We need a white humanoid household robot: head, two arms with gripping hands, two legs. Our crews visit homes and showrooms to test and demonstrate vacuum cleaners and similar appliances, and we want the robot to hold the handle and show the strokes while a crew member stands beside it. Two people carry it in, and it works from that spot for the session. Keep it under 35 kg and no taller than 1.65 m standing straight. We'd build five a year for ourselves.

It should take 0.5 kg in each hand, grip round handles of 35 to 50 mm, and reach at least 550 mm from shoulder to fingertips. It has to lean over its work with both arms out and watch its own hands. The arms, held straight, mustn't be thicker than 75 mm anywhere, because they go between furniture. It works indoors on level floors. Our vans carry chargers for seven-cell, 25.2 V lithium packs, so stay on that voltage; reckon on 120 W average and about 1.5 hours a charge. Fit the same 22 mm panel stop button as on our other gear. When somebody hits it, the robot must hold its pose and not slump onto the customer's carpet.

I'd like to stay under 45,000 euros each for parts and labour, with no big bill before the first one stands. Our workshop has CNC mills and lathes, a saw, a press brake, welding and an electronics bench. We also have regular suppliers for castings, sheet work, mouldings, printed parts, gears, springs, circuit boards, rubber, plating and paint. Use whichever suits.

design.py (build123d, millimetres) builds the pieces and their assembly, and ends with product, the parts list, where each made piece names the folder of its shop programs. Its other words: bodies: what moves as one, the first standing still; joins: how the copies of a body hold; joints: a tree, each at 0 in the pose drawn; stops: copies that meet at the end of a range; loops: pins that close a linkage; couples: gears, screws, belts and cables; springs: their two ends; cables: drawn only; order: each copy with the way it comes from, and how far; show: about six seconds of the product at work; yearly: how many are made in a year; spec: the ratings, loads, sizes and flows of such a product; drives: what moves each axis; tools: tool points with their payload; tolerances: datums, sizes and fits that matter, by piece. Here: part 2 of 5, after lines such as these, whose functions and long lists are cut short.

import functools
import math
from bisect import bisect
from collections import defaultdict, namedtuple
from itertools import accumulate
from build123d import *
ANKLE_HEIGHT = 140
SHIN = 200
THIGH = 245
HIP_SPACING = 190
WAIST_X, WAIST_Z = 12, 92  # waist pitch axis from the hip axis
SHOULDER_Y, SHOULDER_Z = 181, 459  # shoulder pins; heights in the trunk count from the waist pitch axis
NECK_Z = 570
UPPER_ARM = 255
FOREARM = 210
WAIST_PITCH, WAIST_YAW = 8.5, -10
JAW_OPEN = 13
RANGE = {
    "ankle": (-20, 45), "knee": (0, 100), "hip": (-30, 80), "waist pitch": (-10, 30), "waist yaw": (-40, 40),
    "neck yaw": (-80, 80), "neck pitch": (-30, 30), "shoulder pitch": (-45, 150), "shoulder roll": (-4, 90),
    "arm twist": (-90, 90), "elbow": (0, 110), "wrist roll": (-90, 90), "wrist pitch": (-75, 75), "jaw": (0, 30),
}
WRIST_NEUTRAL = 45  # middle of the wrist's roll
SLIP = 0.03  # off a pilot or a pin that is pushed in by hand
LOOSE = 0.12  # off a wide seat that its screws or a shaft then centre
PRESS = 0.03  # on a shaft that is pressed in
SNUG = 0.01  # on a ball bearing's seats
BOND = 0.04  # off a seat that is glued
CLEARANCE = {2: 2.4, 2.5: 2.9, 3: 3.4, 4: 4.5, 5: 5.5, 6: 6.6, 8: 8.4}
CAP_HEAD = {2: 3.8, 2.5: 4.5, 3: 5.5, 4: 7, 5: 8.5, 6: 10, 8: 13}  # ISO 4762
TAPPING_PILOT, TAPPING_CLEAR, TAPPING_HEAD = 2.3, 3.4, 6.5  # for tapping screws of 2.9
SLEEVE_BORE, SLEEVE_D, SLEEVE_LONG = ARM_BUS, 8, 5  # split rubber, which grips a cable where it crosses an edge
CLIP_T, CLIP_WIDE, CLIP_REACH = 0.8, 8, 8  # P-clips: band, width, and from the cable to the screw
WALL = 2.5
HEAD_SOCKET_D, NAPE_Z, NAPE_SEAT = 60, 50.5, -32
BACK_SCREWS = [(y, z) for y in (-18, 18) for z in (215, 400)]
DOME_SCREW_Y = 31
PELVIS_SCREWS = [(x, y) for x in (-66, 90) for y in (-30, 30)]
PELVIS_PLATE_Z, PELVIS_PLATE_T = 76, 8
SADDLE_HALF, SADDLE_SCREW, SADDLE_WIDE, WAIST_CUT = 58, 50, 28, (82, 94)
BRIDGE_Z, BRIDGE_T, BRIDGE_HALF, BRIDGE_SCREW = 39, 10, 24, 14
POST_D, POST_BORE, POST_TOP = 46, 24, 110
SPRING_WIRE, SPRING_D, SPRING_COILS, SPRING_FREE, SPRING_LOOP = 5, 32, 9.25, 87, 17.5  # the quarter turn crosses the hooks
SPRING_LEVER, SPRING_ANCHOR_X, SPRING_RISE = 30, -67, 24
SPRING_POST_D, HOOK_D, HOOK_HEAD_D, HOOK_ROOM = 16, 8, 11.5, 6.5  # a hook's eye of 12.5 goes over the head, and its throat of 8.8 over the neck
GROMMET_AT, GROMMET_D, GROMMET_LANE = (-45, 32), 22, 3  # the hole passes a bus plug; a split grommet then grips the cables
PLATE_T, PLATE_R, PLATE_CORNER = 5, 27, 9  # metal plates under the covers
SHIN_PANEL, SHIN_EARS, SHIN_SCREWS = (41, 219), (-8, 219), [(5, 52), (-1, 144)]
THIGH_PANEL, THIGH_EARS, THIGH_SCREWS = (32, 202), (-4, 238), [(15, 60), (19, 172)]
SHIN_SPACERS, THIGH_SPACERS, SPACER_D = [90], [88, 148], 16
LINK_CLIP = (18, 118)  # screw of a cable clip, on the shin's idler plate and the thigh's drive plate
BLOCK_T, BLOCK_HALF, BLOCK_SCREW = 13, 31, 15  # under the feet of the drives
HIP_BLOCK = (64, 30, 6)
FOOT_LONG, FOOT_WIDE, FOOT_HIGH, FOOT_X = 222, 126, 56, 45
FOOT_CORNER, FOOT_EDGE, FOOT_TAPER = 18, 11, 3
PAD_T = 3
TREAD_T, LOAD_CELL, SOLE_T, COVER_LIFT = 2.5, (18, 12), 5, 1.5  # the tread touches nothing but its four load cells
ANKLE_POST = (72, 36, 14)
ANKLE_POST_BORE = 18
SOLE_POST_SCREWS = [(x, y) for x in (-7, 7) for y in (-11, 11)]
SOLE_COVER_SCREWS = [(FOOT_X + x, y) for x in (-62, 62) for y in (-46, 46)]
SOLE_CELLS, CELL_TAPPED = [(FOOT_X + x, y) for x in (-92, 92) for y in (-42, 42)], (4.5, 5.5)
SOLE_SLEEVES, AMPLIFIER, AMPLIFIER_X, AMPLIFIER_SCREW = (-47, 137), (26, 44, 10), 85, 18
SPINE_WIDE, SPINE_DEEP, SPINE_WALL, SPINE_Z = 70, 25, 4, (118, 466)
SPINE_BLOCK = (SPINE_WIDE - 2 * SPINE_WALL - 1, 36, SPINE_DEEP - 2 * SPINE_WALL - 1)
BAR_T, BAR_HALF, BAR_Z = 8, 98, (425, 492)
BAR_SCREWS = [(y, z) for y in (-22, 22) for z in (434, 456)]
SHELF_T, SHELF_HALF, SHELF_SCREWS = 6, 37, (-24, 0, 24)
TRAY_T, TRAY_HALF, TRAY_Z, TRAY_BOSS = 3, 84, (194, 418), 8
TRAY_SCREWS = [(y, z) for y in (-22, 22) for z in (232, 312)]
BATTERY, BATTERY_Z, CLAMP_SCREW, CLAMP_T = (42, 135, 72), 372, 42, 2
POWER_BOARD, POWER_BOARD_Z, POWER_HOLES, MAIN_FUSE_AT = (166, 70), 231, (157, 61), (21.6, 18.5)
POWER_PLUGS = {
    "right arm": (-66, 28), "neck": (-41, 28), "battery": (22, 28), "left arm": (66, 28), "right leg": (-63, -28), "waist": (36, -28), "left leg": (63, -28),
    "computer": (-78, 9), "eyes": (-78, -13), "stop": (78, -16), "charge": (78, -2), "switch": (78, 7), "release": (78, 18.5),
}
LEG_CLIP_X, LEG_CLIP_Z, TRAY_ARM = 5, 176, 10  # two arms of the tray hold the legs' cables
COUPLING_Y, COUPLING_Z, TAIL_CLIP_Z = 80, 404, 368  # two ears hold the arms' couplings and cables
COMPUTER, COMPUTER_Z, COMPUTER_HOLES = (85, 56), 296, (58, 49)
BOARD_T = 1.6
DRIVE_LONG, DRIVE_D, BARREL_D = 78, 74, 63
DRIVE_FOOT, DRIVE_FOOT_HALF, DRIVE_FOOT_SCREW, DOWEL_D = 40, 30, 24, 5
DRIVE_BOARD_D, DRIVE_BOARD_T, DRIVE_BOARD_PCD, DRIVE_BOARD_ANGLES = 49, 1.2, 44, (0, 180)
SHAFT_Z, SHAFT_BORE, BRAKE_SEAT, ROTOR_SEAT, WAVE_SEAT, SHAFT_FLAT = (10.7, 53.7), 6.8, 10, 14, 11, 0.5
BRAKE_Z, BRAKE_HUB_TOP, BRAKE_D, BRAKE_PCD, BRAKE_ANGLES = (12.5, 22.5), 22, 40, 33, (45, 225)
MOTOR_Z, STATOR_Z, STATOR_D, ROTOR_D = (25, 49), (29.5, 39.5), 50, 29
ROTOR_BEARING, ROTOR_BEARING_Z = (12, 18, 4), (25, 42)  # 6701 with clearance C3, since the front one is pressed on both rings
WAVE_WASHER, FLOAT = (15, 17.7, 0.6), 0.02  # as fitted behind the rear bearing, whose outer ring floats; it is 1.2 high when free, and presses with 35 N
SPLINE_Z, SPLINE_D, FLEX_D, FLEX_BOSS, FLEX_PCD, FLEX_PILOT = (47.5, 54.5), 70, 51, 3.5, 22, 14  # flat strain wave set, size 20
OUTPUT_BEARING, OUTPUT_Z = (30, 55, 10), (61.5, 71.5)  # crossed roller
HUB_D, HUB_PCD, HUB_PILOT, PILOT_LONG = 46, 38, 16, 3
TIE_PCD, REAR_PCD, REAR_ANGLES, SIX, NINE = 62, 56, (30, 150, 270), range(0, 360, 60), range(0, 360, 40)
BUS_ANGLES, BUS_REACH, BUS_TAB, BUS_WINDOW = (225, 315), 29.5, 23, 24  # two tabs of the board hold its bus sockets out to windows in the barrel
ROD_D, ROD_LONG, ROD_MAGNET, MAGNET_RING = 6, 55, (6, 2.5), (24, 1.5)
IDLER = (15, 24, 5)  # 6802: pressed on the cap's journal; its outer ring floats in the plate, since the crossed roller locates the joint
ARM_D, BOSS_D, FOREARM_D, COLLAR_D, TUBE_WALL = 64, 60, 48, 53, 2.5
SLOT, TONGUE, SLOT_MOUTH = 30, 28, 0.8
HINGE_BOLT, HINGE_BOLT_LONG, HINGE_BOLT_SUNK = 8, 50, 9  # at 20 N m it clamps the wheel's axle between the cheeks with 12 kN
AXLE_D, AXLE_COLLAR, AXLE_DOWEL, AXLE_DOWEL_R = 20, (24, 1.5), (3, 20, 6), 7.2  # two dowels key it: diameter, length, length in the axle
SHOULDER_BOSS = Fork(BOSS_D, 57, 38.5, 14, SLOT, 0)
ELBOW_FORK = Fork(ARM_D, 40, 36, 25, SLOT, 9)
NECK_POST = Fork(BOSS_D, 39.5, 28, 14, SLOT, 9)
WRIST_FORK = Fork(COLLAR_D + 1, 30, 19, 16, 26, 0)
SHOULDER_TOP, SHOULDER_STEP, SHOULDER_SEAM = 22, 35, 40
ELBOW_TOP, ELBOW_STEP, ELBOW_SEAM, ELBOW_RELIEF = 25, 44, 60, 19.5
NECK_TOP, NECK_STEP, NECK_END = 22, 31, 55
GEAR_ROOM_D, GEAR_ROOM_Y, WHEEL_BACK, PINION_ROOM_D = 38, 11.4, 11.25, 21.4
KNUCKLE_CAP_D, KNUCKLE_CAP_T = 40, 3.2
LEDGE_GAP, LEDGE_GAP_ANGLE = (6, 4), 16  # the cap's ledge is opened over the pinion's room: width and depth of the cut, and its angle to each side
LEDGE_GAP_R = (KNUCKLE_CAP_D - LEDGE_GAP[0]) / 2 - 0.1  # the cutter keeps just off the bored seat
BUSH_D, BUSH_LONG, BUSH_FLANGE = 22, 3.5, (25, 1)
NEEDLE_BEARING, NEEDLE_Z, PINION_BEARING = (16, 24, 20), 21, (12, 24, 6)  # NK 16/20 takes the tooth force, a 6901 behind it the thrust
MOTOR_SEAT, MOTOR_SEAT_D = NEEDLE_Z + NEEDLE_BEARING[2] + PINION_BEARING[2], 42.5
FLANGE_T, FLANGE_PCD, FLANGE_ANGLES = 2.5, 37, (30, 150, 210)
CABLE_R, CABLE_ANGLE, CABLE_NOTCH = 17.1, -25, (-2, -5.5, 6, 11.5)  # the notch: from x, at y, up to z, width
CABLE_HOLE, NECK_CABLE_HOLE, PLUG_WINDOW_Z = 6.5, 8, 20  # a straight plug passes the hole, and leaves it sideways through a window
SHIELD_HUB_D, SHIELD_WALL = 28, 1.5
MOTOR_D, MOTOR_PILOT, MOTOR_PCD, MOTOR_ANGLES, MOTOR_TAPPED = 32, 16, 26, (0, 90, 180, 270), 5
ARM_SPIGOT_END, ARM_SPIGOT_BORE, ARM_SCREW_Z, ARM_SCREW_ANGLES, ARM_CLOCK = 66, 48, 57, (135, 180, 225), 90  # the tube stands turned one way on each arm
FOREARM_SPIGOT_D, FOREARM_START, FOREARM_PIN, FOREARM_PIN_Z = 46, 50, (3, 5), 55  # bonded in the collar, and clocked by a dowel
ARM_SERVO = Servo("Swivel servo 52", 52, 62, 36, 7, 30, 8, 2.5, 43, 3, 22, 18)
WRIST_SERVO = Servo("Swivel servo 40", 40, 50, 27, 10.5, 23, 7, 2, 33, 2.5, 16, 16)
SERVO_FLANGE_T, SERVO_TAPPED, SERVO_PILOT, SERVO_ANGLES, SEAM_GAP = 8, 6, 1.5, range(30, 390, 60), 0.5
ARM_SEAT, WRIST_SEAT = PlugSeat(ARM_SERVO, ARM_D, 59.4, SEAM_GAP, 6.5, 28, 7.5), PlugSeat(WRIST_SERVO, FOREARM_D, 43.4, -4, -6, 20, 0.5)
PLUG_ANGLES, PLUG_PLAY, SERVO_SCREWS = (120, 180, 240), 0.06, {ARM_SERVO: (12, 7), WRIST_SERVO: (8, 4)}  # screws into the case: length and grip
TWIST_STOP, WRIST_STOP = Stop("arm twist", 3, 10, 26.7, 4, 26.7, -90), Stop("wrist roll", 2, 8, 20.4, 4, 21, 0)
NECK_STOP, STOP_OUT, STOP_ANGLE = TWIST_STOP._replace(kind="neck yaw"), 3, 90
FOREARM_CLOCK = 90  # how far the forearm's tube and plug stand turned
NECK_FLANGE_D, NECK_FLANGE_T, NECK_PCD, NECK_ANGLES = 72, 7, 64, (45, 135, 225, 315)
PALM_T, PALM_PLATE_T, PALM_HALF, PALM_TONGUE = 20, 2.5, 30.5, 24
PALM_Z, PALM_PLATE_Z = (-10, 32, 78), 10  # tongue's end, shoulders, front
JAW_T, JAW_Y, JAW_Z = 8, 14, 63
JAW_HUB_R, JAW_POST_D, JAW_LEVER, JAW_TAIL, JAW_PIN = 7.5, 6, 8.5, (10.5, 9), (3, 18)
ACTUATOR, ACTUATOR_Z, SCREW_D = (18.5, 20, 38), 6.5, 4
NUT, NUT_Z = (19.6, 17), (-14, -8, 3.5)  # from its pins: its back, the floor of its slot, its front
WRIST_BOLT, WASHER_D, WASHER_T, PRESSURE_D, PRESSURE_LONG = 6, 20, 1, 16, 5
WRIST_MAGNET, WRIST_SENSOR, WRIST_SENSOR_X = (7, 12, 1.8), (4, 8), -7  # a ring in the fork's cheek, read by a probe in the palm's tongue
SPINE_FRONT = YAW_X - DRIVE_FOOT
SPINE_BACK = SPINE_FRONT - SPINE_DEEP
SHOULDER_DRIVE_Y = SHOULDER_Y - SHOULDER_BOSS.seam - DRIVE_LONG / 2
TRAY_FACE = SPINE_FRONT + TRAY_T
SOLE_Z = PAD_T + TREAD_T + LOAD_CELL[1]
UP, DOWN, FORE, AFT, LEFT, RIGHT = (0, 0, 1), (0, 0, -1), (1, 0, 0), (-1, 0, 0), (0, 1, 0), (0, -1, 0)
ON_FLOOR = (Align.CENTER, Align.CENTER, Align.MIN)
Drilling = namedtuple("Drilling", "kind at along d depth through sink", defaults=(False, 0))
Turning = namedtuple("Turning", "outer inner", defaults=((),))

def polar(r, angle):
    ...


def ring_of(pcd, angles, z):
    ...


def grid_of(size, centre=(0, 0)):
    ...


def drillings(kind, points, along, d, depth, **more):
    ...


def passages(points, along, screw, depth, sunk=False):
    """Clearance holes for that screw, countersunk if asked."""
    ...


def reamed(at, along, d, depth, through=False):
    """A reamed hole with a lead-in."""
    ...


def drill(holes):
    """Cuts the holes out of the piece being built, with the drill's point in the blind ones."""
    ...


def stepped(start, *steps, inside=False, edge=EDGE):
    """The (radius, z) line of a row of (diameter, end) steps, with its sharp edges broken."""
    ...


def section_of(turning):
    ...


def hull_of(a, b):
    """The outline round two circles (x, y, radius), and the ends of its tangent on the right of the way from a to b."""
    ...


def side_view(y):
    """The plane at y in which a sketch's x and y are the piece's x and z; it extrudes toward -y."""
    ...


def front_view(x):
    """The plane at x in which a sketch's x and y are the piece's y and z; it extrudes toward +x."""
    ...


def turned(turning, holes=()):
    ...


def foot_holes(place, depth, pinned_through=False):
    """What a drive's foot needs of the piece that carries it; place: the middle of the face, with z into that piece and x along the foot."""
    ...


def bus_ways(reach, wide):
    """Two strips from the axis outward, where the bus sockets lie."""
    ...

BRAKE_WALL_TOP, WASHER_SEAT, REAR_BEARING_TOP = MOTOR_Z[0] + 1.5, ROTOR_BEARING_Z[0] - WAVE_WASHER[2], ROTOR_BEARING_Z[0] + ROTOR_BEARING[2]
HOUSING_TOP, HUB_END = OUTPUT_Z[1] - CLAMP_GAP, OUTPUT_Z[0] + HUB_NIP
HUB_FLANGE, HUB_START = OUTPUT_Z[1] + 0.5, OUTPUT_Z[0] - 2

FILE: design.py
OUTPUT_HUB = Turning(stepped(
    HUB_START, (FLEX_PILOT - SLIP, HUB_END), (OUTPUT_BEARING[0] + SNUG, OUTPUT_Z[1]), (OUTPUT_BEARING[0] + 3.6, HUB_FLANGE),
    (HUB_D, DRIVE_LONG), (HUB_PILOT - SLIP, DRIVE_LONG + PILOT_LONG),
))
ROD_Z = SHAFT_Z[0] + ROD_MAGNET[1]
OUTPUT_HUB_HOLES = [
    *drillings("tap", ring_of(HUB_PCD, SIX, DRIVE_LONG), DOWN, 4, DRIVE_LONG - HUB_FLANGE, through=True),
    *drillings("tap", ring_of(FLEX_PCD, NINE, HUB_END), UP, 4, 9.5),
    Drilling("ream", (0, 0, HUB_START), UP, ROD_D + SLIP, ROD_Z + ROD_LONG - HUB_START),
]


def make_output_hub():
    return turned(OUTPUT_HUB, OUTPUT_HUB_HOLES)


ROTOR_SHAFT = Turning(
    stepped(
        SHAFT_Z[0], (BRAKE_SEAT + PRESS, BRAKE_HUB_TOP), (ROTOR_BEARING[0] + SNUG, REAR_BEARING_TOP), (ROTOR_SEAT - BOND, STATOR_Z[1]),
        (ROTOR_SEAT + 2, STATOR_Z[1] + 1.5), (ROTOR_SEAT, ROTOR_BEARING_Z[1]), (ROTOR_BEARING[0] + SNUG, SPLINE_Z[0] + 1), (WAVE_SEAT + PRESS, SHAFT_Z[1]), edge=0.3,
    ),
    stepped(SHAFT_Z[0], (SHAFT_BORE, SHAFT_Z[1]), inside=True, edge=0),
)


SHAFT_FLATS = [(BRAKE_SEAT / 2 - SHAFT_FLAT, SHAFT_Z[0], BRAKE_HUB_TOP), (WAVE_SEAT / 2 - SHAFT_FLAT, SPLINE_Z[0] + 1, SHAFT_Z[1])]  # off the axis, from, to


def make_rotor_shaft():
    """Its flats drive the brake's hub and the wave generator."""
    with BuildPart() as shaft:
        revolve(section_of(ROTOR_SHAFT), Axis.Z)
        for flat, start, end in SHAFT_FLATS:
            with Locations((0, -flat, start)):
                Box(ROTOR_SEAT, ROTOR_SEAT, end - start, align=(Align.CENTER, Align.MAX, Align.MIN), mode=Mode.SUBTRACT)
    return shaft.part


def make_encoder_rod():
    """Not magnetic; it brings the output's turn back through the hollow shaft."""
    with BuildPart() as rod:
        Cylinder(ROD_D / 2, ROD_LONG, align=ON_FLOOR)
    return rod.part


def make_drive_board():
    with BuildPart() as board:
        with BuildSketch():
            Circle(DRIVE_BOARD_D / 2)
            add(bus_ways(BUS_REACH, BUS_TAB))
            with Locations([p[:2] for p in ring_of(DRIVE_BOARD_PCD, DRIVE_BOARD_ANGLES, 0)]):
                Circle(1.1, mode=Mode.SUBTRACT)
        extrude(amount=DRIVE_BOARD_T)
    return board.part


# ================================================================ legs
def plate_holes(joints, driven):
    """A plate on the drives' output side takes each hub's pilot and screws; the other slides over the idler bearings."""
    holes = []
    for z in joints:
        holes.append(reamed((0, z, 0), UP, HUB_PILOT if driven else IDLER[1] + FLOAT, PLATE_T, True))
        if driven:
            holes += passages([(x, z + y, PLATE_T) for x, y, _ in ring_of(HUB_PCD, SIX, 0)], DOWN, 4, PLATE_T, sunk=True)
    return holes


def link_holes(joints, driven, spacers, cover_screws, clipped=False):
    """The plate lies flat with its outer face up, so the driven one shows the link's x reversed."""
    way = -1 if driven else 1
    return [
        *plate_holes(joints, driven), *passages([(way * x, z, PLATE_T) for x, z in spacers], DOWN, 5, PLATE_T, sunk=True),
        *drillings("tap", [(way * x, z, PLATE_T) for x, z in cover_screws], DOWN, 4, PLATE_T, through=True),
        *drillings("tap", [(way * LINK_CLIP[0], LINK_CLIP[1], PLATE_T)] * clipped, DOWN, 3, PLATE_T, through=True),
    ]


SHIN_TOP = SHIN - DRIVE_FOOT
KNEE_BLOCK_SCREWS = [(s * BLOCK_SCREW, SHIN_TOP - BLOCK_T / 2) for s in (-1, 1)]
SHIN_HOLES = {driven: link_holes([0], driven, [(0, z) for z in SHIN_SPACERS] + KNEE_BLOCK_SCREWS, SHIN_SCREWS, not driven) for driven in (True, False)}
THIGH_HOLES = {driven: link_holes([0, THIGH], driven, [(0, z) for z in THIGH_SPACERS], THIGH_SCREWS, driven) for driven in (True, False)}
BRIDGE_SCREWS, CHEEK_TOP = [(s * BRIDGE_SCREW, BRIDGE_Z + BRIDGE_T / 2) for s in (-1, 1)], BRIDGE_Z + BRIDGE_T + 3
CHEEK_HOLES = {driven: link_holes([0], driven, BRIDGE_SCREWS, []) + passages([(0, SPRING_LEVER, 0)], UP, 6, PLATE_T, sunk=True) for driven in (True, False)}


def link_plate(top, round_top, windows, holes):
    with BuildPart() as plate:
        with BuildSketch() as face:
            Circle(PLATE_R)
            Rectangle(2 * PLATE_R, top, align=(Align.CENTER, Align.MIN))
            if round_top:
                with Locations((0, top)):
                    Circle(PLATE_R)
            else:
                fillet(face.vertices().group_by(Axis.Y)[-1], PLATE_CORNER)
            for middle, long in windows:
                with Locations((0, middle)):
                    RectangleRounded(24, long, 8, mode=Mode.SUBTRACT)
        extrude(amount=PLATE_T)
        drill(holes)
    return plate.part


SHIN_WINDOWS, THIGH_WINDOWS = [(118, 32)], [(40, 22), (118, 36), (198, 36)]


def make_shin_drive_plate():
    return link_plate(SHIN_TOP + 1, False, SHIN_WINDOWS, SHIN_HOLES[True])


def make_shin_idler_plate():
    return link_plate(SHIN_TOP + 1, False, SHIN_WINDOWS, SHIN_HOLES[False])


def make_thigh_drive_plate():
    return link_plate(THIGH, True, THIGH_WINDOWS, THIGH_HOLES[True])


def make_thigh_idler_plate():
    return link_plate(THIGH, True, THIGH_WINDOWS, THIGH_HOLES[False])


LEG_SPACER = Turning(stepped(0, (SPACER_D, DRIVE_LONG)))
LEG_SPACER_HOLES = [Drilling("tap", (0, 0, 0), UP, 5, 12), Drilling("tap", (0, 0, DRIVE_LONG), DOWN, 5, 12)]


def make_leg_spacer():
    return turned(LEG_SPACER, LEG_SPACER_HOLES)


TOP_FACE = Rot(180, 0, 0)
KNEE_BLOCK_HOLES = foot_holes(TOP_FACE, BLOCK_T)
KNEE_BLOCK_TAPS = [Drilling("tap", (x, s * DRIVE_LONG / 2, -BLOCK_T / 2), (0, -s, 0), 5, 12) for x, _ in KNEE_BLOCK_SCREWS for s in (-1, 1)]


def make_knee_block():
    """Spans the shin's plates and carries the knee drive."""
    with BuildPart() as block:
        with BuildSketch():
            Rectangle(2 * BLOCK_HALF, 30)
            Rectangle(2 * BLOCK_SCREW + 14, DRIVE_LONG)
            fillet(vertices().filter_by(lambda v: abs(abs(v.X) - BLOCK_SCREW - 7) < 0.1 and abs(v.Y) < 20), 7)
        extrude(amount=-BLOCK_T)
        drill(KNEE_BLOCK_HOLES + KNEE_BLOCK_TAPS)
    return block.part


HIP_BLOCK_HIGH = PELVIS_PLATE_Z - DRIVE_FOOT
HIP_BLOCK_HOLES = foot_holes(Location(), HIP_BLOCK_HIGH, pinned_through=True)


def make_hip_block():
    with BuildPart() as block:
        with BuildSketch():
            RectangleRounded(*HIP_BLOCK)
        extrude(amount=HIP_BLOCK_HIGH)
        drill(HIP_BLOCK_HOLES)
    return block.part


POST_HIGH = ANKLE_HEIGHT - DRIVE_FOOT - SOLE_Z - SOLE_T
ANKLE_POST_TOP_HOLES = foot_holes(Pos(0, 0, POST_HIGH) * TOP_FACE, BLOCK_T)
ANKLE_POST_FOOT_HOLES = [
    *drillings("flat", [(s * DRIVE_FOOT_SCREW, 0, 0) for s in (-1, 1)], UP, ANKLE_POST_BORE, POST_HIGH - BLOCK_T),
    *drillings("tap", [(x, y, 0) for x, y in SOLE_POST_SCREWS], UP, 5, 12),
]


def make_ankle_post():
    with BuildPart() as post:
        with BuildSketch():
            RectangleRounded(*ANKLE_POST)
        extrude(amount=POST_HIGH)
        drill(ANKLE_POST_TOP_HOLES + ANKLE_POST_FOOT_HOLES)
    return post.part


AMPLIFIER_SCREWS = [(AMPLIFIER_X, s * AMPLIFIER_SCREW) for s in (-1, 1)]
SOLE_HOLES = [
    *passages([(x, y, 0) for x, y in SOLE_POST_SCREWS], UP, 5, SOLE_T, sunk=True), *passages([(x, y, 0) for x, y in SOLE_CELLS], UP, 3, SOLE_T),
    *drillings("drill", [(x, y, 0) for x, y in SOLE_COVER_SCREWS], UP, TAPPING_CLEAR, SOLE_T, through=True),
    *drillings("drill", [(x, 0, 0) for x in SOLE_SLEEVES], UP, SLEEVE_D, SOLE_T, through=True),
    *drillings("tap", [(x, y, 0) for x, y in AMPLIFIER_SCREWS], UP, 3, SOLE_T, through=True),
]
TREAD_HOLES = passages([(x, y, 0) for x, y in SOLE_CELLS], UP, 3, TREAD_T, sunk=True)


def foot_plate(thick, holes):
    inset = WALL + 2
    with BuildPart() as plate:
        with BuildSketch():
            with Locations((FOOT_X, 0)):
                RectangleRounded(FOOT_LONG - 2 * inset, FOOT_WIDE - 2 * inset, FOOT_CORNER - inset)
        extrude(amount=thick)
        drill(holes)
    return plate.part


def make_sole_plate():
    return foot_plate(SOLE_T, SOLE_HOLES)


def make_tread_plate():
    return foot_plate(TREAD_T, TREAD_HOLES)


def make_sole_pad():
    with BuildPart() as pad:
        with BuildSketch():
            with Locations((FOOT_X, 0)):
                RectangleRounded(FOOT_LONG - 1, FOOT_WIDE - 1, FOOT_CORNER)
            with Locations(SOLE_CELLS):
                Circle(4, mode=Mode.SUBTRACT)
        extrude(amount=PAD_T)
    return pad.part


# ================================================================ pelvis and waist
SADDLE_SCREWS = [(WAIST_X + s * SADDLE_SCREW, 0) for s in (-1, 1)]
SPRING_Y = DRIVE_LONG / 2 + PLATE_T + SPRING_RISE
SPRING_ANCHORS = [(SPRING_ANCHOR_X, s * SPRING_Y) for s in (-1, 1)]
PELVIS_PLATE_HOLES = [
    *(hole for s in (-1, 1) for hole in foot_holes(Pos(0, s * HIP_SPACING / 2, 0), PELVIS_PLATE_T)),
    *passages([(x, y, 0) for x, y in SADDLE_SCREWS + SPRING_ANCHORS], UP, 6, PELVIS_PLATE_T),
    *drillings("drill", [(x, y, 0) for x, y in PELVIS_SCREWS], UP, TAPPING_CLEAR, PELVIS_PLATE_T, through=True),
]


def make_pelvis_plate():
    with BuildPart() as plate:
        with BuildSketch() as face:
            hip, back, front, anchor = HIP_SPACING / 2 + 18, -77, 99, SPRING_Y + 10
            Polygon((front, -42), (front, 42), (36, hip), (-36, hip), (back, anchor), (back, -anchor), (-36, -hip), (36, -hip), align=None)
            fillet(face.vertices(), 12)
            with Locations((WAIST_X, 0)):
                RectangleRounded(*WAIST_CUT, 8, mode=Mode.SUBTRACT)
            with Locations([(GROMMET_AT[0], s * GROMMET_AT[1]) for s in (-1, 1)]):
                Circle(GROMMET_D / 2, mode=Mode.SUBTRACT)
        extrude(amount=PELVIS_PLATE_T)
        drill(PELVIS_PLATE_HOLES)
    return plate.part


SADDLE_RISE = PELVIS_PLATE_Z - (WAIST_Z - DRIVE_FOOT)
SADDLE_HOLES = [*foot_holes(TOP_FACE, BLOCK_T), *drillings("tap", [(s * SADDLE_SCREW, 0, SADDLE_RISE) for s in (-1, 1)], DOWN, 6, 14)]


def make_waist_saddle():
    """Hangs under the pelvis plate and carries the waist pitch drive."""
    with BuildPart() as saddle:
        with BuildSketch(side_view(SADDLE_WIDE / 2)):
            with Locations((0, -BLOCK_T)):
                Rectangle(2 * SADDLE_HALF, BLOCK_T + SADDLE_RISE, align=(Align.CENTER, Align.MIN))
            RectangleRounded(WAIST_CUT[0], 2 * SADDLE_RISE, 6, align=(Align.CENTER, Align.MIN), mode=Mode.SUBTRACT)
        extrude(amount=SADDLE_WIDE)
        drill(SADDLE_HOLES)
    return saddle.part


def make_waist_drive_cheek():
    return link_plate(CHEEK_TOP, False, [], CHEEK_HOLES[True])


def make_waist_idler_cheek():
    return link_plate(CHEEK_TOP, False, [], CHEEK_HOLES[False])


SPRING_POST = Turning(stepped(0, (SPRING_POST_D, SPRING_RISE - HOOK_ROOM / 2), (HOOK_D, SPRING_RISE + HOOK_ROOM / 2), (HOOK_HEAD_D, SPRING_RISE + 6), edge=0.3))
SPRING_POST_HOLES = [Drilling("tap", (0, 0, 0), UP, 6, 13.5)]


def make_spring_post():
    return turned(SPRING_POST, SPRING_POST_HOLES)


# Seen from the side, in the pelvis's frame: a spring runs from behind its post on the plate to beyond its post on the cheek
HOOK_REACH = (HOOK_D + SPRING_WIRE) / 2
SPRING_START = Vector(SPRING_ANCHOR_X - HOOK_REACH, 0, PELVIS_PLATE_Z + PELVIS_PLATE_T + SPRING_RISE)
SPRING_SPAN = (Pos(WAIST_X, 0, WAIST_Z) * Rot(0, WAIST_PITCH, 0) * Pos(0, 0, SPRING_LEVER)).position - SPRING_START
SPRING_WAY, SPRING_FITTED = SPRING_SPAN.normalized(), round(SPRING_SPAN.length + HOOK_REACH, 1)


def make_waist_spring():
    r = SPRING_LOOP / 2
    coils_start = SPRING_LOOP + 1
    with BuildPart() as spring:
        with BuildSketch(Plane.XY.offset(coils_start)):
            Circle(SPRING_D / 2)
            Circle(SPRING_D / 2 - SPRING_WIRE, mode=Mode.SUBTRACT)
        extrude(amount=SPRING_FITTED - 2 * coils_start)
        # Each hook: its wire crosses from the last coil to the middle, and makes three quarters of a small loop
        with Locations(Plane(origin=(0, 0, r), x_dir=UP, z_dir=RIGHT), Plane(origin=(0, 0, SPRING_FITTED - r), x_dir=DOWN, z_dir=AFT)):
            add(Solid.revolve(side_view(0).location * Pos(r, 0) * Face(Wire.make_circle(SPRING_WIRE / 2)), 270, Axis.Z))
            with Locations((r + 1.5, 0, 0)):
                Cylinder(SPRING_WIRE / 2, SPRING_D / 2 - 2, align=ON_FLOOR)
        Box(2 * SPRING_D, 2 * SPRING_D, SPRING_FITTED, align=ON_FLOOR, mode=Mode.INTERSECT)
    return spring.part


POST_SCREW_SEAT = POST_TOP - 65
WAIST_POST_TOP_HOLES = passages(ring_of(HUB_PCD, SIX, POST_TOP), DOWN, 4, POST_TOP - POST_SCREW_SEAT)
WAIST_POST_FOOT_HOLES = [
    *drillings("flat", ring_of(HUB_PCD, SIX, BRIDGE_Z), UP, 7.5, POST_SCREW_SEAT - BRIDGE_Z),
    Drilling("flat", (0, 0, BRIDGE_Z), UP, POST_BORE, POST_TOP - BRIDGE_Z - 5),
    *drillings("drill", [(0, s * DOME_SCREW_Y, BRIDGE_Z) for s in (-1, 1)], UP, TAPPING_CLEAR, BRIDGE_T, through=True),
    *drillings("flat", [(0, s * DOME_SCREW_Y, BRIDGE_Z) for s in (-1, 1)], UP, TAPPING_HEAD, 3),
]
WAIST_POST_PILOT = reamed((0, 0, POST_TOP), DOWN, HUB_PILOT, 5, True)
WAIST_POST_TAPS = [Drilling("tap", (x, s * DRIVE_LONG / 2, z), (0, -s, 0), 5, 12) for x, z in BRIDGE_SCREWS for s in (-1, 1)]


def make_waist_post():
    with BuildPart() as post:
        with BuildSketch(Plane.XY.offset(BRIDGE_Z)):
            Rectangle(2 * BRIDGE_HALF, DRIVE_LONG)
        extrude(amount=BRIDGE_T)
        with BuildSketch(Plane.XY.offset(BRIDGE_Z)):
            Circle(POST_D / 2)
        extrude(amount=POST_TOP - BRIDGE_Z)
        drill([*WAIST_POST_TOP_HOLES, *WAIST_POST_FOOT_HOLES, WAIST_POST_PILOT, *WAIST_POST_TAPS])
    return post.part


# ================================================================ trunk frame
YAW_FOOT_Z = POST_TOP + DRIVE_LONG / 2
SPINE_HOLES = [
    *foot_holes(Pos(SPINE_FRONT, 0, YAW_FOOT_Z) * Rot(0, -90, 0) * Rot(0, 0, 90), SPINE_WALL),
    *drillings("drill", [(SPINE_BACK, s * DRIVE_FOOT_SCREW, YAW_FOOT_Z) for s in (-1, 1)], FORE, CAP_HEAD[6] + 1, SPINE_WALL, through=True),
    *passages([(SPINE_FRONT, y, z) for y, z in BAR_SCREWS], AFT, 5, SPINE_WALL),
    *drillings("drill", [(SPINE_BACK, y, z) for y, z in BAR_SCREWS], FORE, 9.5, SPINE_WALL, through=True),
    *drillings("tap", [(SPINE_FRONT, y, z) for y, z in TRAY_SCREWS], AFT, 4, SPINE_WALL, through=True),
    *drillings("tap", [(SPINE_BACK, y, z) for y, z in BACK_SCREWS], FORE, 4, SPINE_WALL, through=True),
]


def make_spine():
    with BuildPart() as spine:
        with BuildSketch(Plane.XY.offset(SPINE_Z[0])):
            with Locations(((SPINE_FRONT + SPINE_BACK) / 2, 0)):
                Rectangle(SPINE_DEEP, SPINE_WIDE)
                Rectangle(SPINE_DEEP - 2 * SPINE_WALL, SPINE_WIDE - 2 * SPINE_WALL, mode=Mode.SUBTRACT)
        extrude(amount=SPINE_Z[1] - SPINE_Z[0])
        drill(SPINE_HOLES)
    return spine.part


SPINE_BLOCK_HOLES = passages([(s * DRIVE_FOOT_SCREW, 0, SPINE_BLOCK[2]) for s in (-1, 0, 1)], DOWN, 6, SPINE_BLOCK[2])


def make_spine_block():
    """Clamps the tube's front wall to the yaw drive over its whole width; the screws' heads pass the rear wall."""
    with BuildPart() as block:
        with BuildSketch():
            RectangleRounded(*SPINE_BLOCK[:2], 3)
        extrude(amount=SPINE_BLOCK[2])
        drill(SPINE_BLOCK_HOLES)
    return block.part


# The bar lies flat with its front up: its x and y are the trunk's y and z
BAR_HOLES = [
    *(hole for s in (-1, 1) for hole in foot_holes(Pos(s * SHOULDER_DRIVE_Y, SHOULDER_Z, BAR_T) * TOP_FACE * Rot(0, 0, 90), BAR_T)),
    *drillings("tap", [(y, z, BAR_T) for y, z in BAR_SCREWS], DOWN, 5, BAR_T, through=True),
    *drillings("tap", [(y, BAR_Z[1], BAR_T / 2) for y in SHELF_SCREWS], RIGHT, 4, 12),
]


def make_shoulder_bar():
    with BuildPart() as bar:
        with BuildSketch():
            with Locations((0, sum(BAR_Z) / 2)):
                RectangleRounded(2 * BAR_HALF, BAR_Z[1] - BAR_Z[0], 6)
                with GridLocations(104, 0, 2, 1):
                    RectangleRounded(26, 34, 8, mode=Mode.SUBTRACT)
        extrude(amount=BAR_T)
        drill(BAR_HOLES)
    return bar.part


SHELF_X = SPINE_FRONT + BAR_T / 2
SHELF_HOLES = [*passages([(SHELF_X, y, 0) for y in SHELF_SCREWS], UP, 4, SHELF_T), *passages(ring_of(NECK_PCD, NECK_ANGLES, 0), UP, 3, SHELF_T)]


def make_neck_shelf():
    with BuildPart() as shelf:
        with BuildSketch() as face:
            Circle(SHELF_HALF)
            Rectangle(1 - SPINE_FRONT, 2 * SHELF_HALF, align=(Align.MAX, Align.CENTER))
            fillet(face.vertices().group_by(Axis.X)[0], 4)
            Circle(ARM_SERVO.d / 2 + 0.5, mode=Mode.SUBTRACT)
        extrude(amount=SHELF_T)
        drill(SHELF_HOLES)
    return shelf.part


POWER_SCREWS, COMPUTER_SCREWS = grid_of(POWER_HOLES, (0, POWER_BOARD_Z)), grid_of(COMPUTER_HOLES, (0, COMPUTER_Z))
CLAMP_SCREWS = [(0, BATTERY_Z + s * CLAMP_SCREW) for s in (-1, 1)]
LEG_CLIP_Y, EAR_Y, EAR_Z = POWER_PLUGS["left leg"][0] + CLIP_REACH, COUPLING_Y + CLIP_REACH, (TAIL_CLIP_Z, COUPLING_Z - CLIP_WIDE)  # of the clips' screws

def make_tray():
    """Carries the power board, the computer, the battery and the clips of the limbs' cables."""
    with BuildPart() as tray:
        with BuildSketch(front_view(SPINE_FRONT)):
            with Locations((0, sum(TRAY_Z) / 2)):
                RectangleRounded(2 * TRAY_HALF, TRAY_Z[1] - TRAY_Z[0], 5)
            with Locations([(y, z) for y in (-50, 50) for z in (COMPUTER_Z, BATTERY_Z)]):
                RectangleRounded(20, 44, 5, mode=Mode.SUBTRACT)
        extrude(amount=TRAY_T)
        with BuildSketch(front_view(TRAY_FACE)):
            with Locations(POWER_SCREWS + COMPUTER_SCREWS):
                Circle(3.5)
        extrude(amount=TRAY_BOSS)
        # Ears for the arms' clips, and two arms on stiff roots for the legs'
        with BuildSketch(front_view(SPINE_FRONT)):
            with Locations([(s * (EAR_Y - 4), sum(EAR_Z) / 2) for s in (-1, 1)]):
                RectangleRounded(18, EAR_Z[1] - EAR_Z[0] + 10, 3)
        extrude(amount=TRAY_T + TRAY_BOSS)
        with BuildSketch(front_view(TRAY_FACE)):
            with Locations([(s * (LEG_CLIP_Y - 4), TRAY_Z[0] + 8) for s in (-1, 1)]):
                RectangleRounded(18, 2 * (TRAY_Z[0] + 8 - LEG_CLIP_Z) + TRAY_ARM, 3)
        extrude(amount=-TRAY_ARM)
        with BuildSketch(front_view(TRAY_FACE)):
            with Locations([(s * (LEG_CLIP_Y - 4), LEG_CLIP_Z) for s in (-1, 1)]):
                RectangleRounded(18, TRAY_ARM, 3)
        extrude(amount=LEG_CLIP_X - TRAY_FACE)
        with BuildSketch(front_view(TRAY_FACE)):
            with Locations((0, BATTERY_Z)):
                RectangleRounded(BATTERY[1] + 6, BATTERY[2] + 6, 5)
                RectangleRounded(BATTERY[1] + 1, BATTERY[2] + 1, 3, mode=Mode.SUBTRACT)
        extrude(amount=BATTERY[0] - 12)
        with BuildSketch(front_view(TRAY_FACE)):
            with Locations(CLAMP_SCREWS):
                Circle(5)
        extrude(amount=BATTERY[0])
        drill([
            *passages([(TRAY_FACE, y, z) for y, z in TRAY_SCREWS], AFT, 4, TRAY_T),
            *drillings("flat", [(TRAY_FACE + TRAY_BOSS, y, z) for y, z in POWER_SCREWS + [(s * EAR_Y, z) for s in (-1, 1) for z in EAR_Z]], AFT, TAPPING_PILOT, 9),
            *drillings("flat", [(LEG_CLIP_X, s * LEG_CLIP_Y, LEG_CLIP_Z) for s in (-1, 1)], AFT, TAPPING_PILOT, 9),
            *drillings("flat", [(TRAY_FACE + TRAY_BOSS, y, z) for y, z in COMPUTER_SCREWS], AFT, 1.7, 9),
            *drillings("flat", [(TRAY_FACE + BATTERY[0], y, z) for y, z in CLAMP_SCREWS], AFT, 5, 8),
        ])
    return tray.part


def make_battery_clamp():
    with BuildPart() as clamp:
        with BuildSketch():
            SlotCenterToCenter(2 * CLAMP_SCREW, 18, rotation=90)
            with GridLocations(0, 2 * CLAMP_SCREW, 1, 2):
                Circle(CLEARANCE[4] / 2, mode=Mode.SUBTRACT)
        extrude(amount=CLAMP_T)
    return clamp.part


def make_power_board():
    with BuildPart() as board:
        with BuildSketch():
            Rectangle(*POWER_BOARD)
            with Locations(grid_of(POWER_HOLES)):
                Circle(1.6, mode=Mode.SUBTRACT)
            with Locations(MAIN_FUSE_AT):
                Circle(1.2, mode=Mode.SUBTRACT)  # for the peg of the fuse's holder
        extrude(amount=BOARD_T)
    return board.part


# ================================================================ forks
FORK_GRIP = 7  # metal under the heads of the screws into a large servo's output


def swivel_fork(fork, seat):
    """A fork with a pilot for its servo's output flange: in a spigot that reaches into the plug, or under a skirt that covers the tube's end."""
    face, back = -fork.seam - seat.out, -fork.seam - seat.out - SERVO_PILOT
    spigot, skirt = [(seat.servo.nose - 2, -fork.seam)] * (back < -fork.seam), [(seat.tube + 0.6, back)] * (back > -fork.seam)
    start = min(back, -fork.seam)
    return Turning(stepped(start, *spigot, (fork.d, fork.end), edge=0.3), stepped(start, *skirt, (seat.servo.flange, face), (0, fork.end), inside=True, edge=0.3))


def fork_seat(fork, seat):
    """Where the heads of its screws into the servo bear."""
    return min(FORK_GRIP - fork.seam - seat.out, -fork.floor)


def swivel_holes(fork, seat, stop, stop_angles):
    servo, face, top = seat.servo, -fork.seam - seat.out, fork_seat(fork, seat)
    return [
        *drillings("flat", [(0, 0, fork.end)] * (top < -fork.floor), DOWN, fork.slot - 1, fork.end - top),
        *passages(ring_of(servo.pcd, SIX, top), DOWN, servo.screw, top - face, sunk=top == -fork.floor),
        Drilling("drill", (0, 0, top), DOWN, SLEEVE_D, top - face, True, SLEEVE_D + 2),
        *(reamed(at, UP, stop.pin, stop.long - STOP_OUT) for at in ring_of(2 * stop.pin_r, stop_angles, SEAM_GAP - fork.seam - seat.front)),
    ]


def axle_holes(fork):
    """The bolt's head lies in one cheek; its thread and the two dowels are in the other."""
    half, cheek = fork.d / 2, (fork.d - fork.slot) / 2
    return [
        Drilling("flat", (0, half, 0), RIGHT, CAP_HEAD[HINGE_BOLT] + 0.5, HINGE_BOLT_SUNK), *passages([(0, half, 0)], RIGHT, HINGE_BOLT, cheek),
        Drilling("tap", (0, -half, 0), LEFT, HINGE_BOLT, cheek, True), *(reamed((0, -half, s * AXLE_DOWEL_R), LEFT, AXLE_DOWEL[0], cheek, True) for s in (-1, 1)),
    ]


def slotted(fork, turning, holes):
    with BuildPart() as piece:
        revolve(section_of(turning), Axis.Z)
        with BuildSketch(Plane.YZ) as slot:
            with Locations((0, -fork.floor)):
                Rectangle(fork.slot, fork.floor + fork.end, align=(Align.CENTER, Align.MIN))
            if fork.corner:
                fillet(slot.vertices().group_by(Axis.Y)[0], fork.corner)
            with Locations((0, fork.end)):
                Trapezoid(fork.slot + 2 * SLOT_MOUTH, 2 * SLOT_MOUTH, 45, rotation=180, align=(Align.CENTER, Align.MIN))
        extrude(amount=fork.d, both=True, mode=Mode.SUBTRACT)
        drill(holes)
    return piece.part


ELBOW_TURNING, NECK_TURNING, WRIST_TURNING = swivel_fork(ELBOW_FORK, ARM_SEAT), swivel_fork(NECK_POST, ARM_SEAT), swivel_fork(WRIST_FORK, WRIST_SEAT)
ELBOW_HOLES = swivel_holes(ELBOW_FORK, ARM_SEAT, TWIST_STOP, [STOP_ANGLE]) + axle_holes(ELBOW_FORK)
NECK_HOLES = swivel_holes(NECK_POST, ARM_SEAT, NECK_STOP, [STOP_ANGLE]) + axle_holes(NECK_POST)
WRIST_HOLES = [
    *swivel_holes(WRIST_FORK, WRIST_SEAT, WRIST_STOP, [STOP_ANGLE + s * WRIST_NEUTRAL for s in (-1, 1)]),  # a stop pin's hole for each arm
    Drilling("ream", (0, WRIST_FORK.d / 2, 0), RIGHT, PRESSURE_D, (WRIST_FORK.d - WRIST_FORK.slot) / 2, True),
    Drilling("tap", (0, -WRIST_FORK.d / 2, 0), LEFT, WRIST_BOLT, (WRIST_FORK.d - WRIST_FORK.slot) / 2, True),
]
WRIST_MAGNET_SEAT = Drilling("flat", (0, -WRIST_FORK.slot / 2, 0), RIGHT, WRIST_MAGNET[1] + 0.1, WRIST_MAGNET[2] + 0.2)  # cut through the other cheek's hole
# Inside the trunk the boss is turned down, so that its cable has room to bend
BOSS_ANGLES, BOSS_SCREW_SEAT, BOSS_WIRE_Z, BOSS_NECK_Z, BOSS_POCKET_D = (30, 150, 210, 330), 14 - SHOULDER_BOSS.seam, -48.5, -44, 22
BOSS_TURNING = Turning(
    stepped(-SHOULDER_BOSS.seam, (HUB_D, BOSS_NECK_Z), (BOSS_D, SHOULDER_BOSS.end)),
    stepped(-SHOULDER_BOSS.seam, (HUB_PILOT, PILOT_LONG + 2 - SHOULDER_BOSS.seam), (0, SHOULDER_BOSS.end), inside=True),
)
BOSS_FLOOR_HOLES = [
    *passages(ring_of(HUB_PCD, BOSS_ANGLES, -SHOULDER_BOSS.floor), DOWN, 4, SHOULDER_BOSS.seam - SHOULDER_BOSS.floor),
    *drillings("flat", ring_of(HUB_PCD, BOSS_ANGLES, -SHOULDER_BOSS.floor), DOWN, 7.5, -SHOULDER_BOSS.floor - BOSS_SCREW_SEAT),
    Drilling("flat", (0, 0, -SHOULDER_BOSS.floor), DOWN, BOSS_POCKET_D, SHOULDER_BOSS.seam - SHOULDER_BOSS.floor - PILOT_LONG - 1),
]
BOSS_HOLES = [*axle_holes(SHOULDER_BOSS), Drilling("drill", (0, HUB_D / 2, BOSS_WIRE_Z), RIGHT, SLEEVE_D, HUB_D, True)]


def make_shoulder_boss():
    return slotted(SHOULDER_BOSS, BOSS_TURNING, BOSS_FLOOR_HOLES + BOSS_HOLES)


def make_elbow_fork():
    return slotted(ELBOW_FORK, ELBOW_TURNING, ELBOW_HOLES)


def make_neck_post():
    return slotted(NECK_POST, NECK_TURNING, NECK_HOLES)


def make_wrist_fork():
    return slotted(WRIST_FORK, WRIST_TURNING, [*WRIST_HOLES, WRIST_MAGNET_SEAT])


# ================================================================ knuckles: a hollow tongue round the bevel gears, on a collar that takes the gearmotor
def knuckle_bore(start, *more):
    return stepped(start, (0, 15), (PINION_ROOM_D, NEEDLE_Z), (PINION_BEARING[1] - SNUG, MOTOR_SEAT), *more, inside=True)


def knuckle_holes(cable_hole):
    return [
        *drillings("tap", ring_of(FLANGE_PCD, FLANGE_ANGLES, MOTOR_SEAT), DOWN, 2.5, 6.5),
        Drilling("drill", (*CABLE_AT, MOTOR_SEAT), DOWN, cable_hole, MOTOR_SEAT - CABLE_NOTCH[2] + 1),
    ]


def radial(d, z, angles=PLUG_ANGLES):
    """Where screws or pins enter that diameter, and the way they point."""
    return [(at, (*polar(-1, angle), 0)) for at, angle in zip(ring_of(d, angles, z), angles)]


CABLE_AT, ARM_SPIGOT_D = polar(CABLE_R, CABLE_ANGLE), ARM_SEAT.d - PLUG_PLAY
SHOULDER_KNUCKLE = Turning(
    stepped(-SHOULDER_TOP, (ARM_D, SHOULDER_SEAM), (ARM_SPIGOT_D, ARM_SPIGOT_END), edge=0.3),
    knuckle_bore(-SHOULDER_TOP, (MOTOR_SEAT_D, MOTOR_SEAT + FLANGE_T), (ARM_SPIGOT_BORE, ARM_SPIGOT_END)),
)
ELBOW_KNUCKLE = Turning(stepped(-ELBOW_TOP, (COLLAR_D, ELBOW_SEAM)), knuckle_bore(-ELBOW_TOP, (MOTOR_SEAT_D, MOTOR_SEAT + FLANGE_T), (FOREARM_SPIGOT_D, ELBOW_SEAM)))
NECK_KNUCKLE = Turning(stepped(-NECK_TOP, (COLLAR_D, NECK_END)), knuckle_bore(-NECK_TOP, (MOTOR_SEAT_D, NECK_END)))
# The shoulder's spigot has three holes for a right arm's tube and three for a left one's
SHOULDER_KNUCKLE_HOLES = knuckle_holes(CABLE_HOLE) + [
    Drilling("tap", at, along, 3, (ARM_SPIGOT_D - ARM_SPIGOT_BORE) / 2, True)
    for at, along in radial(ARM_SPIGOT_D, ARM_SCREW_Z, [angle + s * ARM_CLOCK for s in (-1, 1) for angle in ARM_SCREW_ANGLES])
]
ELBOW_KNUCKLE_HOLES = [*knuckle_holes(CABLE_HOLE), reamed((0, -COLLAR_D / 2, FOREARM_PIN_Z), LEFT, FOREARM_PIN[0], (COLLAR_D - FOREARM_SPIGOT_D) / 2, True)]
NECK_KNUCKLE_HOLES = [*knuckle_holes(NECK_CABLE_HOLE), Drilling("tap", (COLLAR_D / 2, 0, NAPE_Z), AFT, 4, (COLLAR_D - MOTOR_SEAT_D) / 2, True)]
BUSH_HOLE = reamed((0, GEAR_ROOM_Y, 0), LEFT, BUSH_D, TONGUE / 2 - GEAR_ROOM_Y, True)
CAP_FACE = KNUCKLE_CAP_T - TONGUE / 2


def plug_window(cable_hole):
    """From the cable hole's axis outward, on the inner side of the bend."""
    with BuildPart() as window:
        with BuildSketch(front_view(CABLE_AT[0])):
            with Locations((CABLE_AT[1], (CABLE_NOTCH[2] + PLUG_WINDOW_Z) / 2 - 1)):
                SlotCenterToCenter(PLUG_WINDOW_Z - CABLE_NOTCH[2] + 2, cable_hole + 0.5, rotation=90)
        extrude(amount=ARM_D / 2)
    return window.part


def ledge_gap():
    """In the floor of the cap's seat, where the pinion's room passes just under it."""
    wide, deep = LEDGE_GAP
    with BuildPart() as gap:
        with BuildSketch(side_view(CAP_FACE)):
            SlotArc(Edge.make_three_point_arc(*(polar(LEDGE_GAP_R, 90 + s * LEDGE_GAP_ANGLE) for s in (-1, 0, 1))), wide)
        extrude(amount=deep, dir=LEFT)
    return gap.part


def knuckle(turning, holes, step, round_end, relief=None, cable_hole=CABLE_HOLE):
    half, start = max(r for r, _ in turning.outer), turning.outer[0][1]
    with BuildPart() as piece:
        revolve(section_of(turning), Axis.Z)
        # The tongue's two flats
        with BuildSketch(Plane.XY.offset(step)):
            with GridLocations(0, TONGUE + ARM_D, 1, 2):
                Rectangle(2 * ARM_D, ARM_D)
        extrude(amount=start - step, mode=Mode.SUBTRACT)
        # Its end: round all over, or on the side toward the trunk
        radius = -start
        with BuildSketch(Plane.XZ):
            if round_end:
                with Locations((0, step)):
                    Rectangle(2 * half + 2, step + radius + 1, align=(Align.CENTER, Align.MAX))
                add(hull_of((0, 0, radius - 0.01), (0, step, radius + step / 4))[0], mode=Mode.SUBTRACT)
            else:
                with Locations((half - radius, 0)):
                    Rectangle(radius + 1, radius + 1, align=(Align.MIN, Align.MAX))
                    Circle(radius - 0.01, mode=Mode.SUBTRACT)
            if relief:
                with Locations((relief, step)):
                    Rectangle(half, step - GEAR_ROOM_D / 2 - 1, align=(Align.MIN, Align.MAX))
        extrude(amount=TONGUE, both=True, mode=Mode.SUBTRACT)
        # A notch on the inner side of the bend holds the cable's slack
        with BuildSketch(Plane.XY.offset(CABLE_NOTCH[2])):
            with Locations((CABLE_NOTCH[0] + half, CABLE_NOTCH[1])):
                SlotCenterToCenter(2 * half, CABLE_NOTCH[3])
        extrude(amount=start - CABLE_NOTCH[2], mode=Mode.SUBTRACT)
        add(plug_window(cable_hole), mode=Mode.SUBTRACT)
        drill([
            Drilling("flat", (0, -TONGUE / 2, 0), LEFT, GEAR_ROOM_D, TONGUE / 2 + GEAR_ROOM_Y),
            Drilling("flat", (0, -TONGUE / 2, 0), LEFT, KNUCKLE_CAP_D, KNUCKLE_CAP_T, sink=KNUCKLE_CAP_D + 0.6), BUSH_HOLE, *holes,
        ])
        add(ledge_gap(), mode=Mode.SUBTRACT)
    return piece.part


def make_shoulder_knuckle():
    return knuckle(SHOULDER_KNUCKLE, SHOULDER_KNUCKLE_HOLES, SHOULDER_STEP, False)


def make_elbow_knuckle():
    return knuckle(ELBOW_KNUCKLE, ELBOW_KNUCKLE_HOLES, ELBOW_STEP, True, ELBOW_RELIEF)


def make_neck_knuckle():
    return knuckle(NECK_KNUCKLE, NECK_KNUCKLE_HOLES, NECK_STEP, True, cable_hole=NECK_CABLE_HOLE)


def make_gear_shield():
    """Sealed into the gear room, it shuts the cable's notch, hole and window off from the gears and their grease."""
    x, y, top, wide = CABLE_NOTCH
    side, bore = y + wide / 2 - 0.1, BUSH_FLANGE[0] + 0.5
    with BuildPart() as cable_way:
        with BuildSketch(side_view(side - SHIELD_WALL)):
            with Locations((x - wide / 2, top)):
                Rectangle(GEAR_ROOM_D, GEAR_ROOM_D, align=(Align.MIN, Align.MAX))
        extrude(amount=TONGUE)
        with Locations(CABLE_AT):
            Cylinder(NECK_CABLE_HOLE / 2, GEAR_ROOM_D, align=ON_FLOOR)
        add(plug_window(NECK_CABLE_HOLE))
        Cylinder(SHIELD_HUB_D / 2, 3 * TONGUE, rotation=(90, 0, 0), mode=Mode.SUBTRACT)
    with BuildPart() as shield:
        with BuildSketch(side_view(side)):
            Circle(GEAR_ROOM_D / 2 - 0.1)
        extrude(amount=side - CAP_FACE)
        # A lip fills the notch from end to end, and so clocks the shield
        with BuildSketch(side_view(side)):
            Circle(KNUCKLE_CAP_D / 2 - 0.3)
            with Locations((x, top - 0.2)):
                Rectangle(GEAR_ROOM_D, GEAR_ROOM_D, align=(Align.MIN, Align.MAX), mode=Mode.INTERSECT)
        extrude(amount=SHIELD_WALL)
        # Room for the axle and the pinion
        with BuildSketch(side_view(side)):
            Circle(bore / 2)
            Rectangle(PINION_ROOM_D * 0.7, GEAR_ROOM_D, align=(Align.CENTER, Align.MIN))
        extrude(amount=TONGUE, mode=Mode.SUBTRACT)
        Cylinder(PINION_ROOM_D / 2 + 0.5, GEAR_ROOM_D, align=ON_FLOOR, mode=Mode.SUBTRACT)
        add(cable_way.part, mode=Mode.SUBTRACT)
    return shield.part


KNUCKLE_CAP = Turning(stepped(0, (KNUCKLE_CAP_D + 2 * PRESS, KNUCKLE_CAP_T), edge=0.3), stepped(0, (BUSH_D, KNUCKLE_CAP_T), inside=True, edge=0.3))


def make_knuckle_cap():
    return turned(KNUCKLE_CAP)


MOTOR_FLANGE = Turning(stepped(0, (MOTOR_SEAT_D - LOOSE, FLANGE_T), edge=0.3), stepped(0, (MOTOR_PILOT, FLANGE_T), inside=True, edge=0.3))
MOTOR_FLANGE_HOLES = [
    *passages(ring_of(FLANGE_PCD, FLANGE_ANGLES, 0), UP, 2.5, FLANGE_T), *passages(ring_of(MOTOR_PCD, MOTOR_ANGLES, 0), UP, 3, FLANGE_T, sunk=True),
]


def make_motor_flange_32():
    """Screws to a gearmotor's face, so that the motor can be changed from behind; it holds the pinion's bearings against the teeth's thrust."""
    with BuildPart() as flange:
        revolve(section_of(MOTOR_FLANGE), Axis.Z)
        with BuildSketch():
            with PolarLocations(CABLE_R + CABLE_HOLE / 2, 1, CABLE_ANGLE):
                SlotCenterToCenter(CABLE_HOLE, CABLE_HOLE)
        extrude(amount=FLANGE_T, mode=Mode.SUBTRACT)
        drill(MOTOR_FLANGE_HOLES)
    return flange.part


# ================================================================ arm tubes and swivel plugs
ARM_SEAM, WRIST_SEAM = UPPER_ARM - ELBOW_FORK.seam, FOREARM - WRIST_FORK.seam


def tube_seat(seat, seam):
    """The bore for a swivel's plug, with a lead-in."""
    start, end = seam - seat.end - 0.5, seam - seat.front
    return [(seat.tube / 2 - TUBE_WALL, start), (seat.d / 2, start), (seat.d / 2, end - 0.5), (seat.d / 2 + 0.5, end)]


UPPER_ARM_TUBE = Turning(
    stepped(SHOULDER_SEAM, (ARM_D, ARM_SEAM - ARM_SEAT.front), edge=0.2),
    [
        (ARM_SEAT.d / 2 + 0.5, SHOULDER_SEAM), (ARM_SEAT.d / 2, SHOULDER_SEAM + 0.5), (ARM_SEAT.d / 2, ARM_SPIGOT_END + 1), (ARM_D / 2 - TUBE_WALL, ARM_SPIGOT_END + 1),
        *tube_seat(ARM_SEAT, ARM_SEAM),
    ],
)
FOREARM_TUBE = Turning(
    stepped(FOREARM_START, (FOREARM_SPIGOT_D - PLUG_PLAY, ELBOW_SEAM), (FOREARM_D, WRIST_SEAM - WRIST_SEAT.front), edge=0.2),
    [(FOREARM_D / 2 - TUBE_WALL, FOREARM_START), *tube_seat(WRIST_SEAT, WRIST_SEAM)],
)
ARM_SCREWS = radial(ARM_D, ARM_SCREW_Z, ARM_SCREW_ANGLES)


def tube_holes(screws):
    return [hole for at, along in screws for hole in passages([at], along, 3, TUBE_WALL, sunk=True)]


UPPER_ARM_TUBE_HOLES = tube_holes(ARM_SCREWS + radial(ARM_D, ARM_SEAM - ARM_SEAT.screws))
FOREARM_TUBE_HOLES = [
    *tube_holes(radial(FOREARM_D, WRIST_SEAM - WRIST_SEAT.screws)),
    *(Drilling("ream", at, along, FOREARM_PIN[0] + SLIP, TUBE_WALL, True) for at, along in radial(FOREARM_SPIGOT_D, FOREARM_PIN_Z, [270 - FOREARM_CLOCK])),
]


def make_upper_arm_tube():
    return turned(UPPER_ARM_TUBE, UPPER_ARM_TUBE_HOLES)


def make_forearm_tube():
    return turned(FOREARM_TUBE, FOREARM_TUBE_HOLES)


def plug_turning(seat, *outer):
    """Along z from the seam: a ring that carries the servo by its nose, and a sleeve round its case that takes the tilting moment."""
    servo, steps = seat.servo, outer or [(seat.d - PLUG_PLAY, seat.end)]
    bores = (servo.nose, seat.out + servo.face), (max(servo.d + 0.6, seat.d - 5), steps[-1][1])
    return Turning(stepped(seat.front, *steps, edge=0.3), stepped(seat.front, *bores, inside=True, edge=0.3))


def servo_screw_seat(seat):
    return seat.out + seat.servo.face - SERVO_SCREWS[seat.servo][1]


def plug_holes(seat):
    servo, places = seat.servo, ring_of(seat.servo.case_pcd, SERVO_ANGLES, seat.front)
    return [
        *passages(places, UP, servo.case_screw, seat.out + servo.face - seat.front),
        *drillings("flat", places, UP, round(CAP_HEAD[servo.case_screw] + 0.45, 1), servo_screw_seat(seat) - seat.front),
    ]


def plug_taps(seat, depth, through):
    return [Drilling("tap", at, along, 3, depth, through) for at, along in radial(seat.d - PLUG_PLAY, seat.screws)]


def groove_ends(stop):
    """The angles of the centres of the groove's round ends, which the pin meets at the ends of the range."""
    play = (stop.groove - stop.pin) / 2
    short = math.degrees(math.acos((stop.pin_r**2 + stop.groove_r**2 - play**2) / (2 * stop.pin_r * stop.groove_r)))
    return [stop.middle + s * (RANGE[stop.kind][1] - short) for s in (-1, 1)]


NECK_HOUSING_END = NECK_Z - NECK_POST.seam - BAR_Z[1] - SHELF_T
ARM_PLUG, WRIST_PLUG = plug_turning(ARM_SEAT), plug_turning(WRIST_SEAT)
NECK_HOUSING = plug_turning(ARM_SEAT, (ARM_SEAT.d, NECK_HOUSING_END - NECK_FLANGE_T), (NECK_FLANGE_D, NECK_HOUSING_END))
ARM_PLUG_HOLES = plug_holes(ARM_SEAT) + plug_taps(ARM_SEAT, 7.5, False)
WRIST_PLUG_HOLES = plug_holes(WRIST_SEAT) + plug_taps(WRIST_SEAT, (WRIST_SEAT.d - WRIST_SERVO.nose) / 2, True)
NECK_HOUSING_HOLES = [*plug_holes(ARM_SEAT), *drillings("tap", ring_of(NECK_PCD, NECK_ANGLES, NECK_HOUSING_END), DOWN, 3, NECK_FLANGE_T, through=True)]


def plug(turning, holes, stop):
    start, end = groove_ends(stop)
    with BuildPart() as piece:
        revolve(section_of(turning), Axis.Z)
        with BuildSketch(Plane.XY.offset(turning.outer[0][1])):
            SlotArc(Edge.make_three_point_arc(*(polar(stop.groove_r, angle) for angle in (start, stop.middle, end))), stop.groove)
        extrude(amount=STOP_OUT, dir=UP, mode=Mode.SUBTRACT)
        drill(holes)
    return piece.part


def make_arm_plug():
    return plug(ARM_PLUG, ARM_PLUG_HOLES, TWIST_STOP)


def make_wrist_plug():
    return plug(WRIST_PLUG, WRIST_PLUG_HOLES, WRIST_STOP)


def make_neck_housing():
    return plug(NECK_HOUSING, NECK_HOUSING_HOLES, NECK_STOP)


# ================================================================ hand
JAW_SLOT, JAW_ROOM_Z = JAW_T + 0.2, JAW_Z - 11
NUT_TRAVEL = [JAW_LEVER * math.tan(math.radians(a - JAW_OPEN)) for a in RANGE["jaw"]]
NUT_ROOM = (JAW_Z + NUT_Z[0] + NUT_TRAVEL[0], JAW_Z + NUT_Z[2] + NUT_TRAVEL[1])
PALM_HOLES = [reamed((PALM_T / 2, s * JAW_Y, JAW_Z), AFT, JAW_POST_D, PALM_T, True) for s in (-1, 1)]
PALM_CORNER, PALM_WAY_WIDE, PALM_NOTCH_Z = 2.2, 5, -5
PALM_WAYS = [(ACTUATOR_Z + ACTUATOR[2] - 5, JAW_Z, PALM_T / 2 + 2.5), (PALM_Z[0], ACTUATOR_Z + 5, 5)]  # from, to, depth
PALM_BOLT_HOLE = Drilling("drill", (0, PALM_TONGUE / 2, 0), RIGHT, WRIST_BOLT + 0.2, PALM_TONGUE, True)
PALM_SENSOR_HOLE = Drilling("drill", (WRIST_SENSOR_X, -PALM_TONGUE / 2, 0), LEFT, WRIST_SENSOR[0] + 0.1, (PALM_TONGUE - PALM_WAY_WIDE) / 2 + 0.5)  # into the cable's way


def palm_outline(start):
    """A tongue and a palm, seen square to the jaws."""
    with BuildSketch() as sketch:
        with Locations((0, start)):
            Rectangle(PALM_TONGUE, PALM_Z[2] - start, align=(Align.CENTER, Align.MIN))
        with Locations((0, PALM_Z[1])):
            Rectangle(2 * PALM_HALF, PALM_Z[2] - PALM_Z[1], align=(Align.CENTER, Align.MIN))
        fillet(sketch.vertices().filter_by(lambda v: abs(v.Y - PALM_Z[1]) < 0.1 and abs(v.X) < PALM_TONGUE), 3.5)
        fillet(sketch.vertices().filter_by(lambda v: abs(v.X) > PALM_TONGUE), 1.5)
    return sketch.sketch
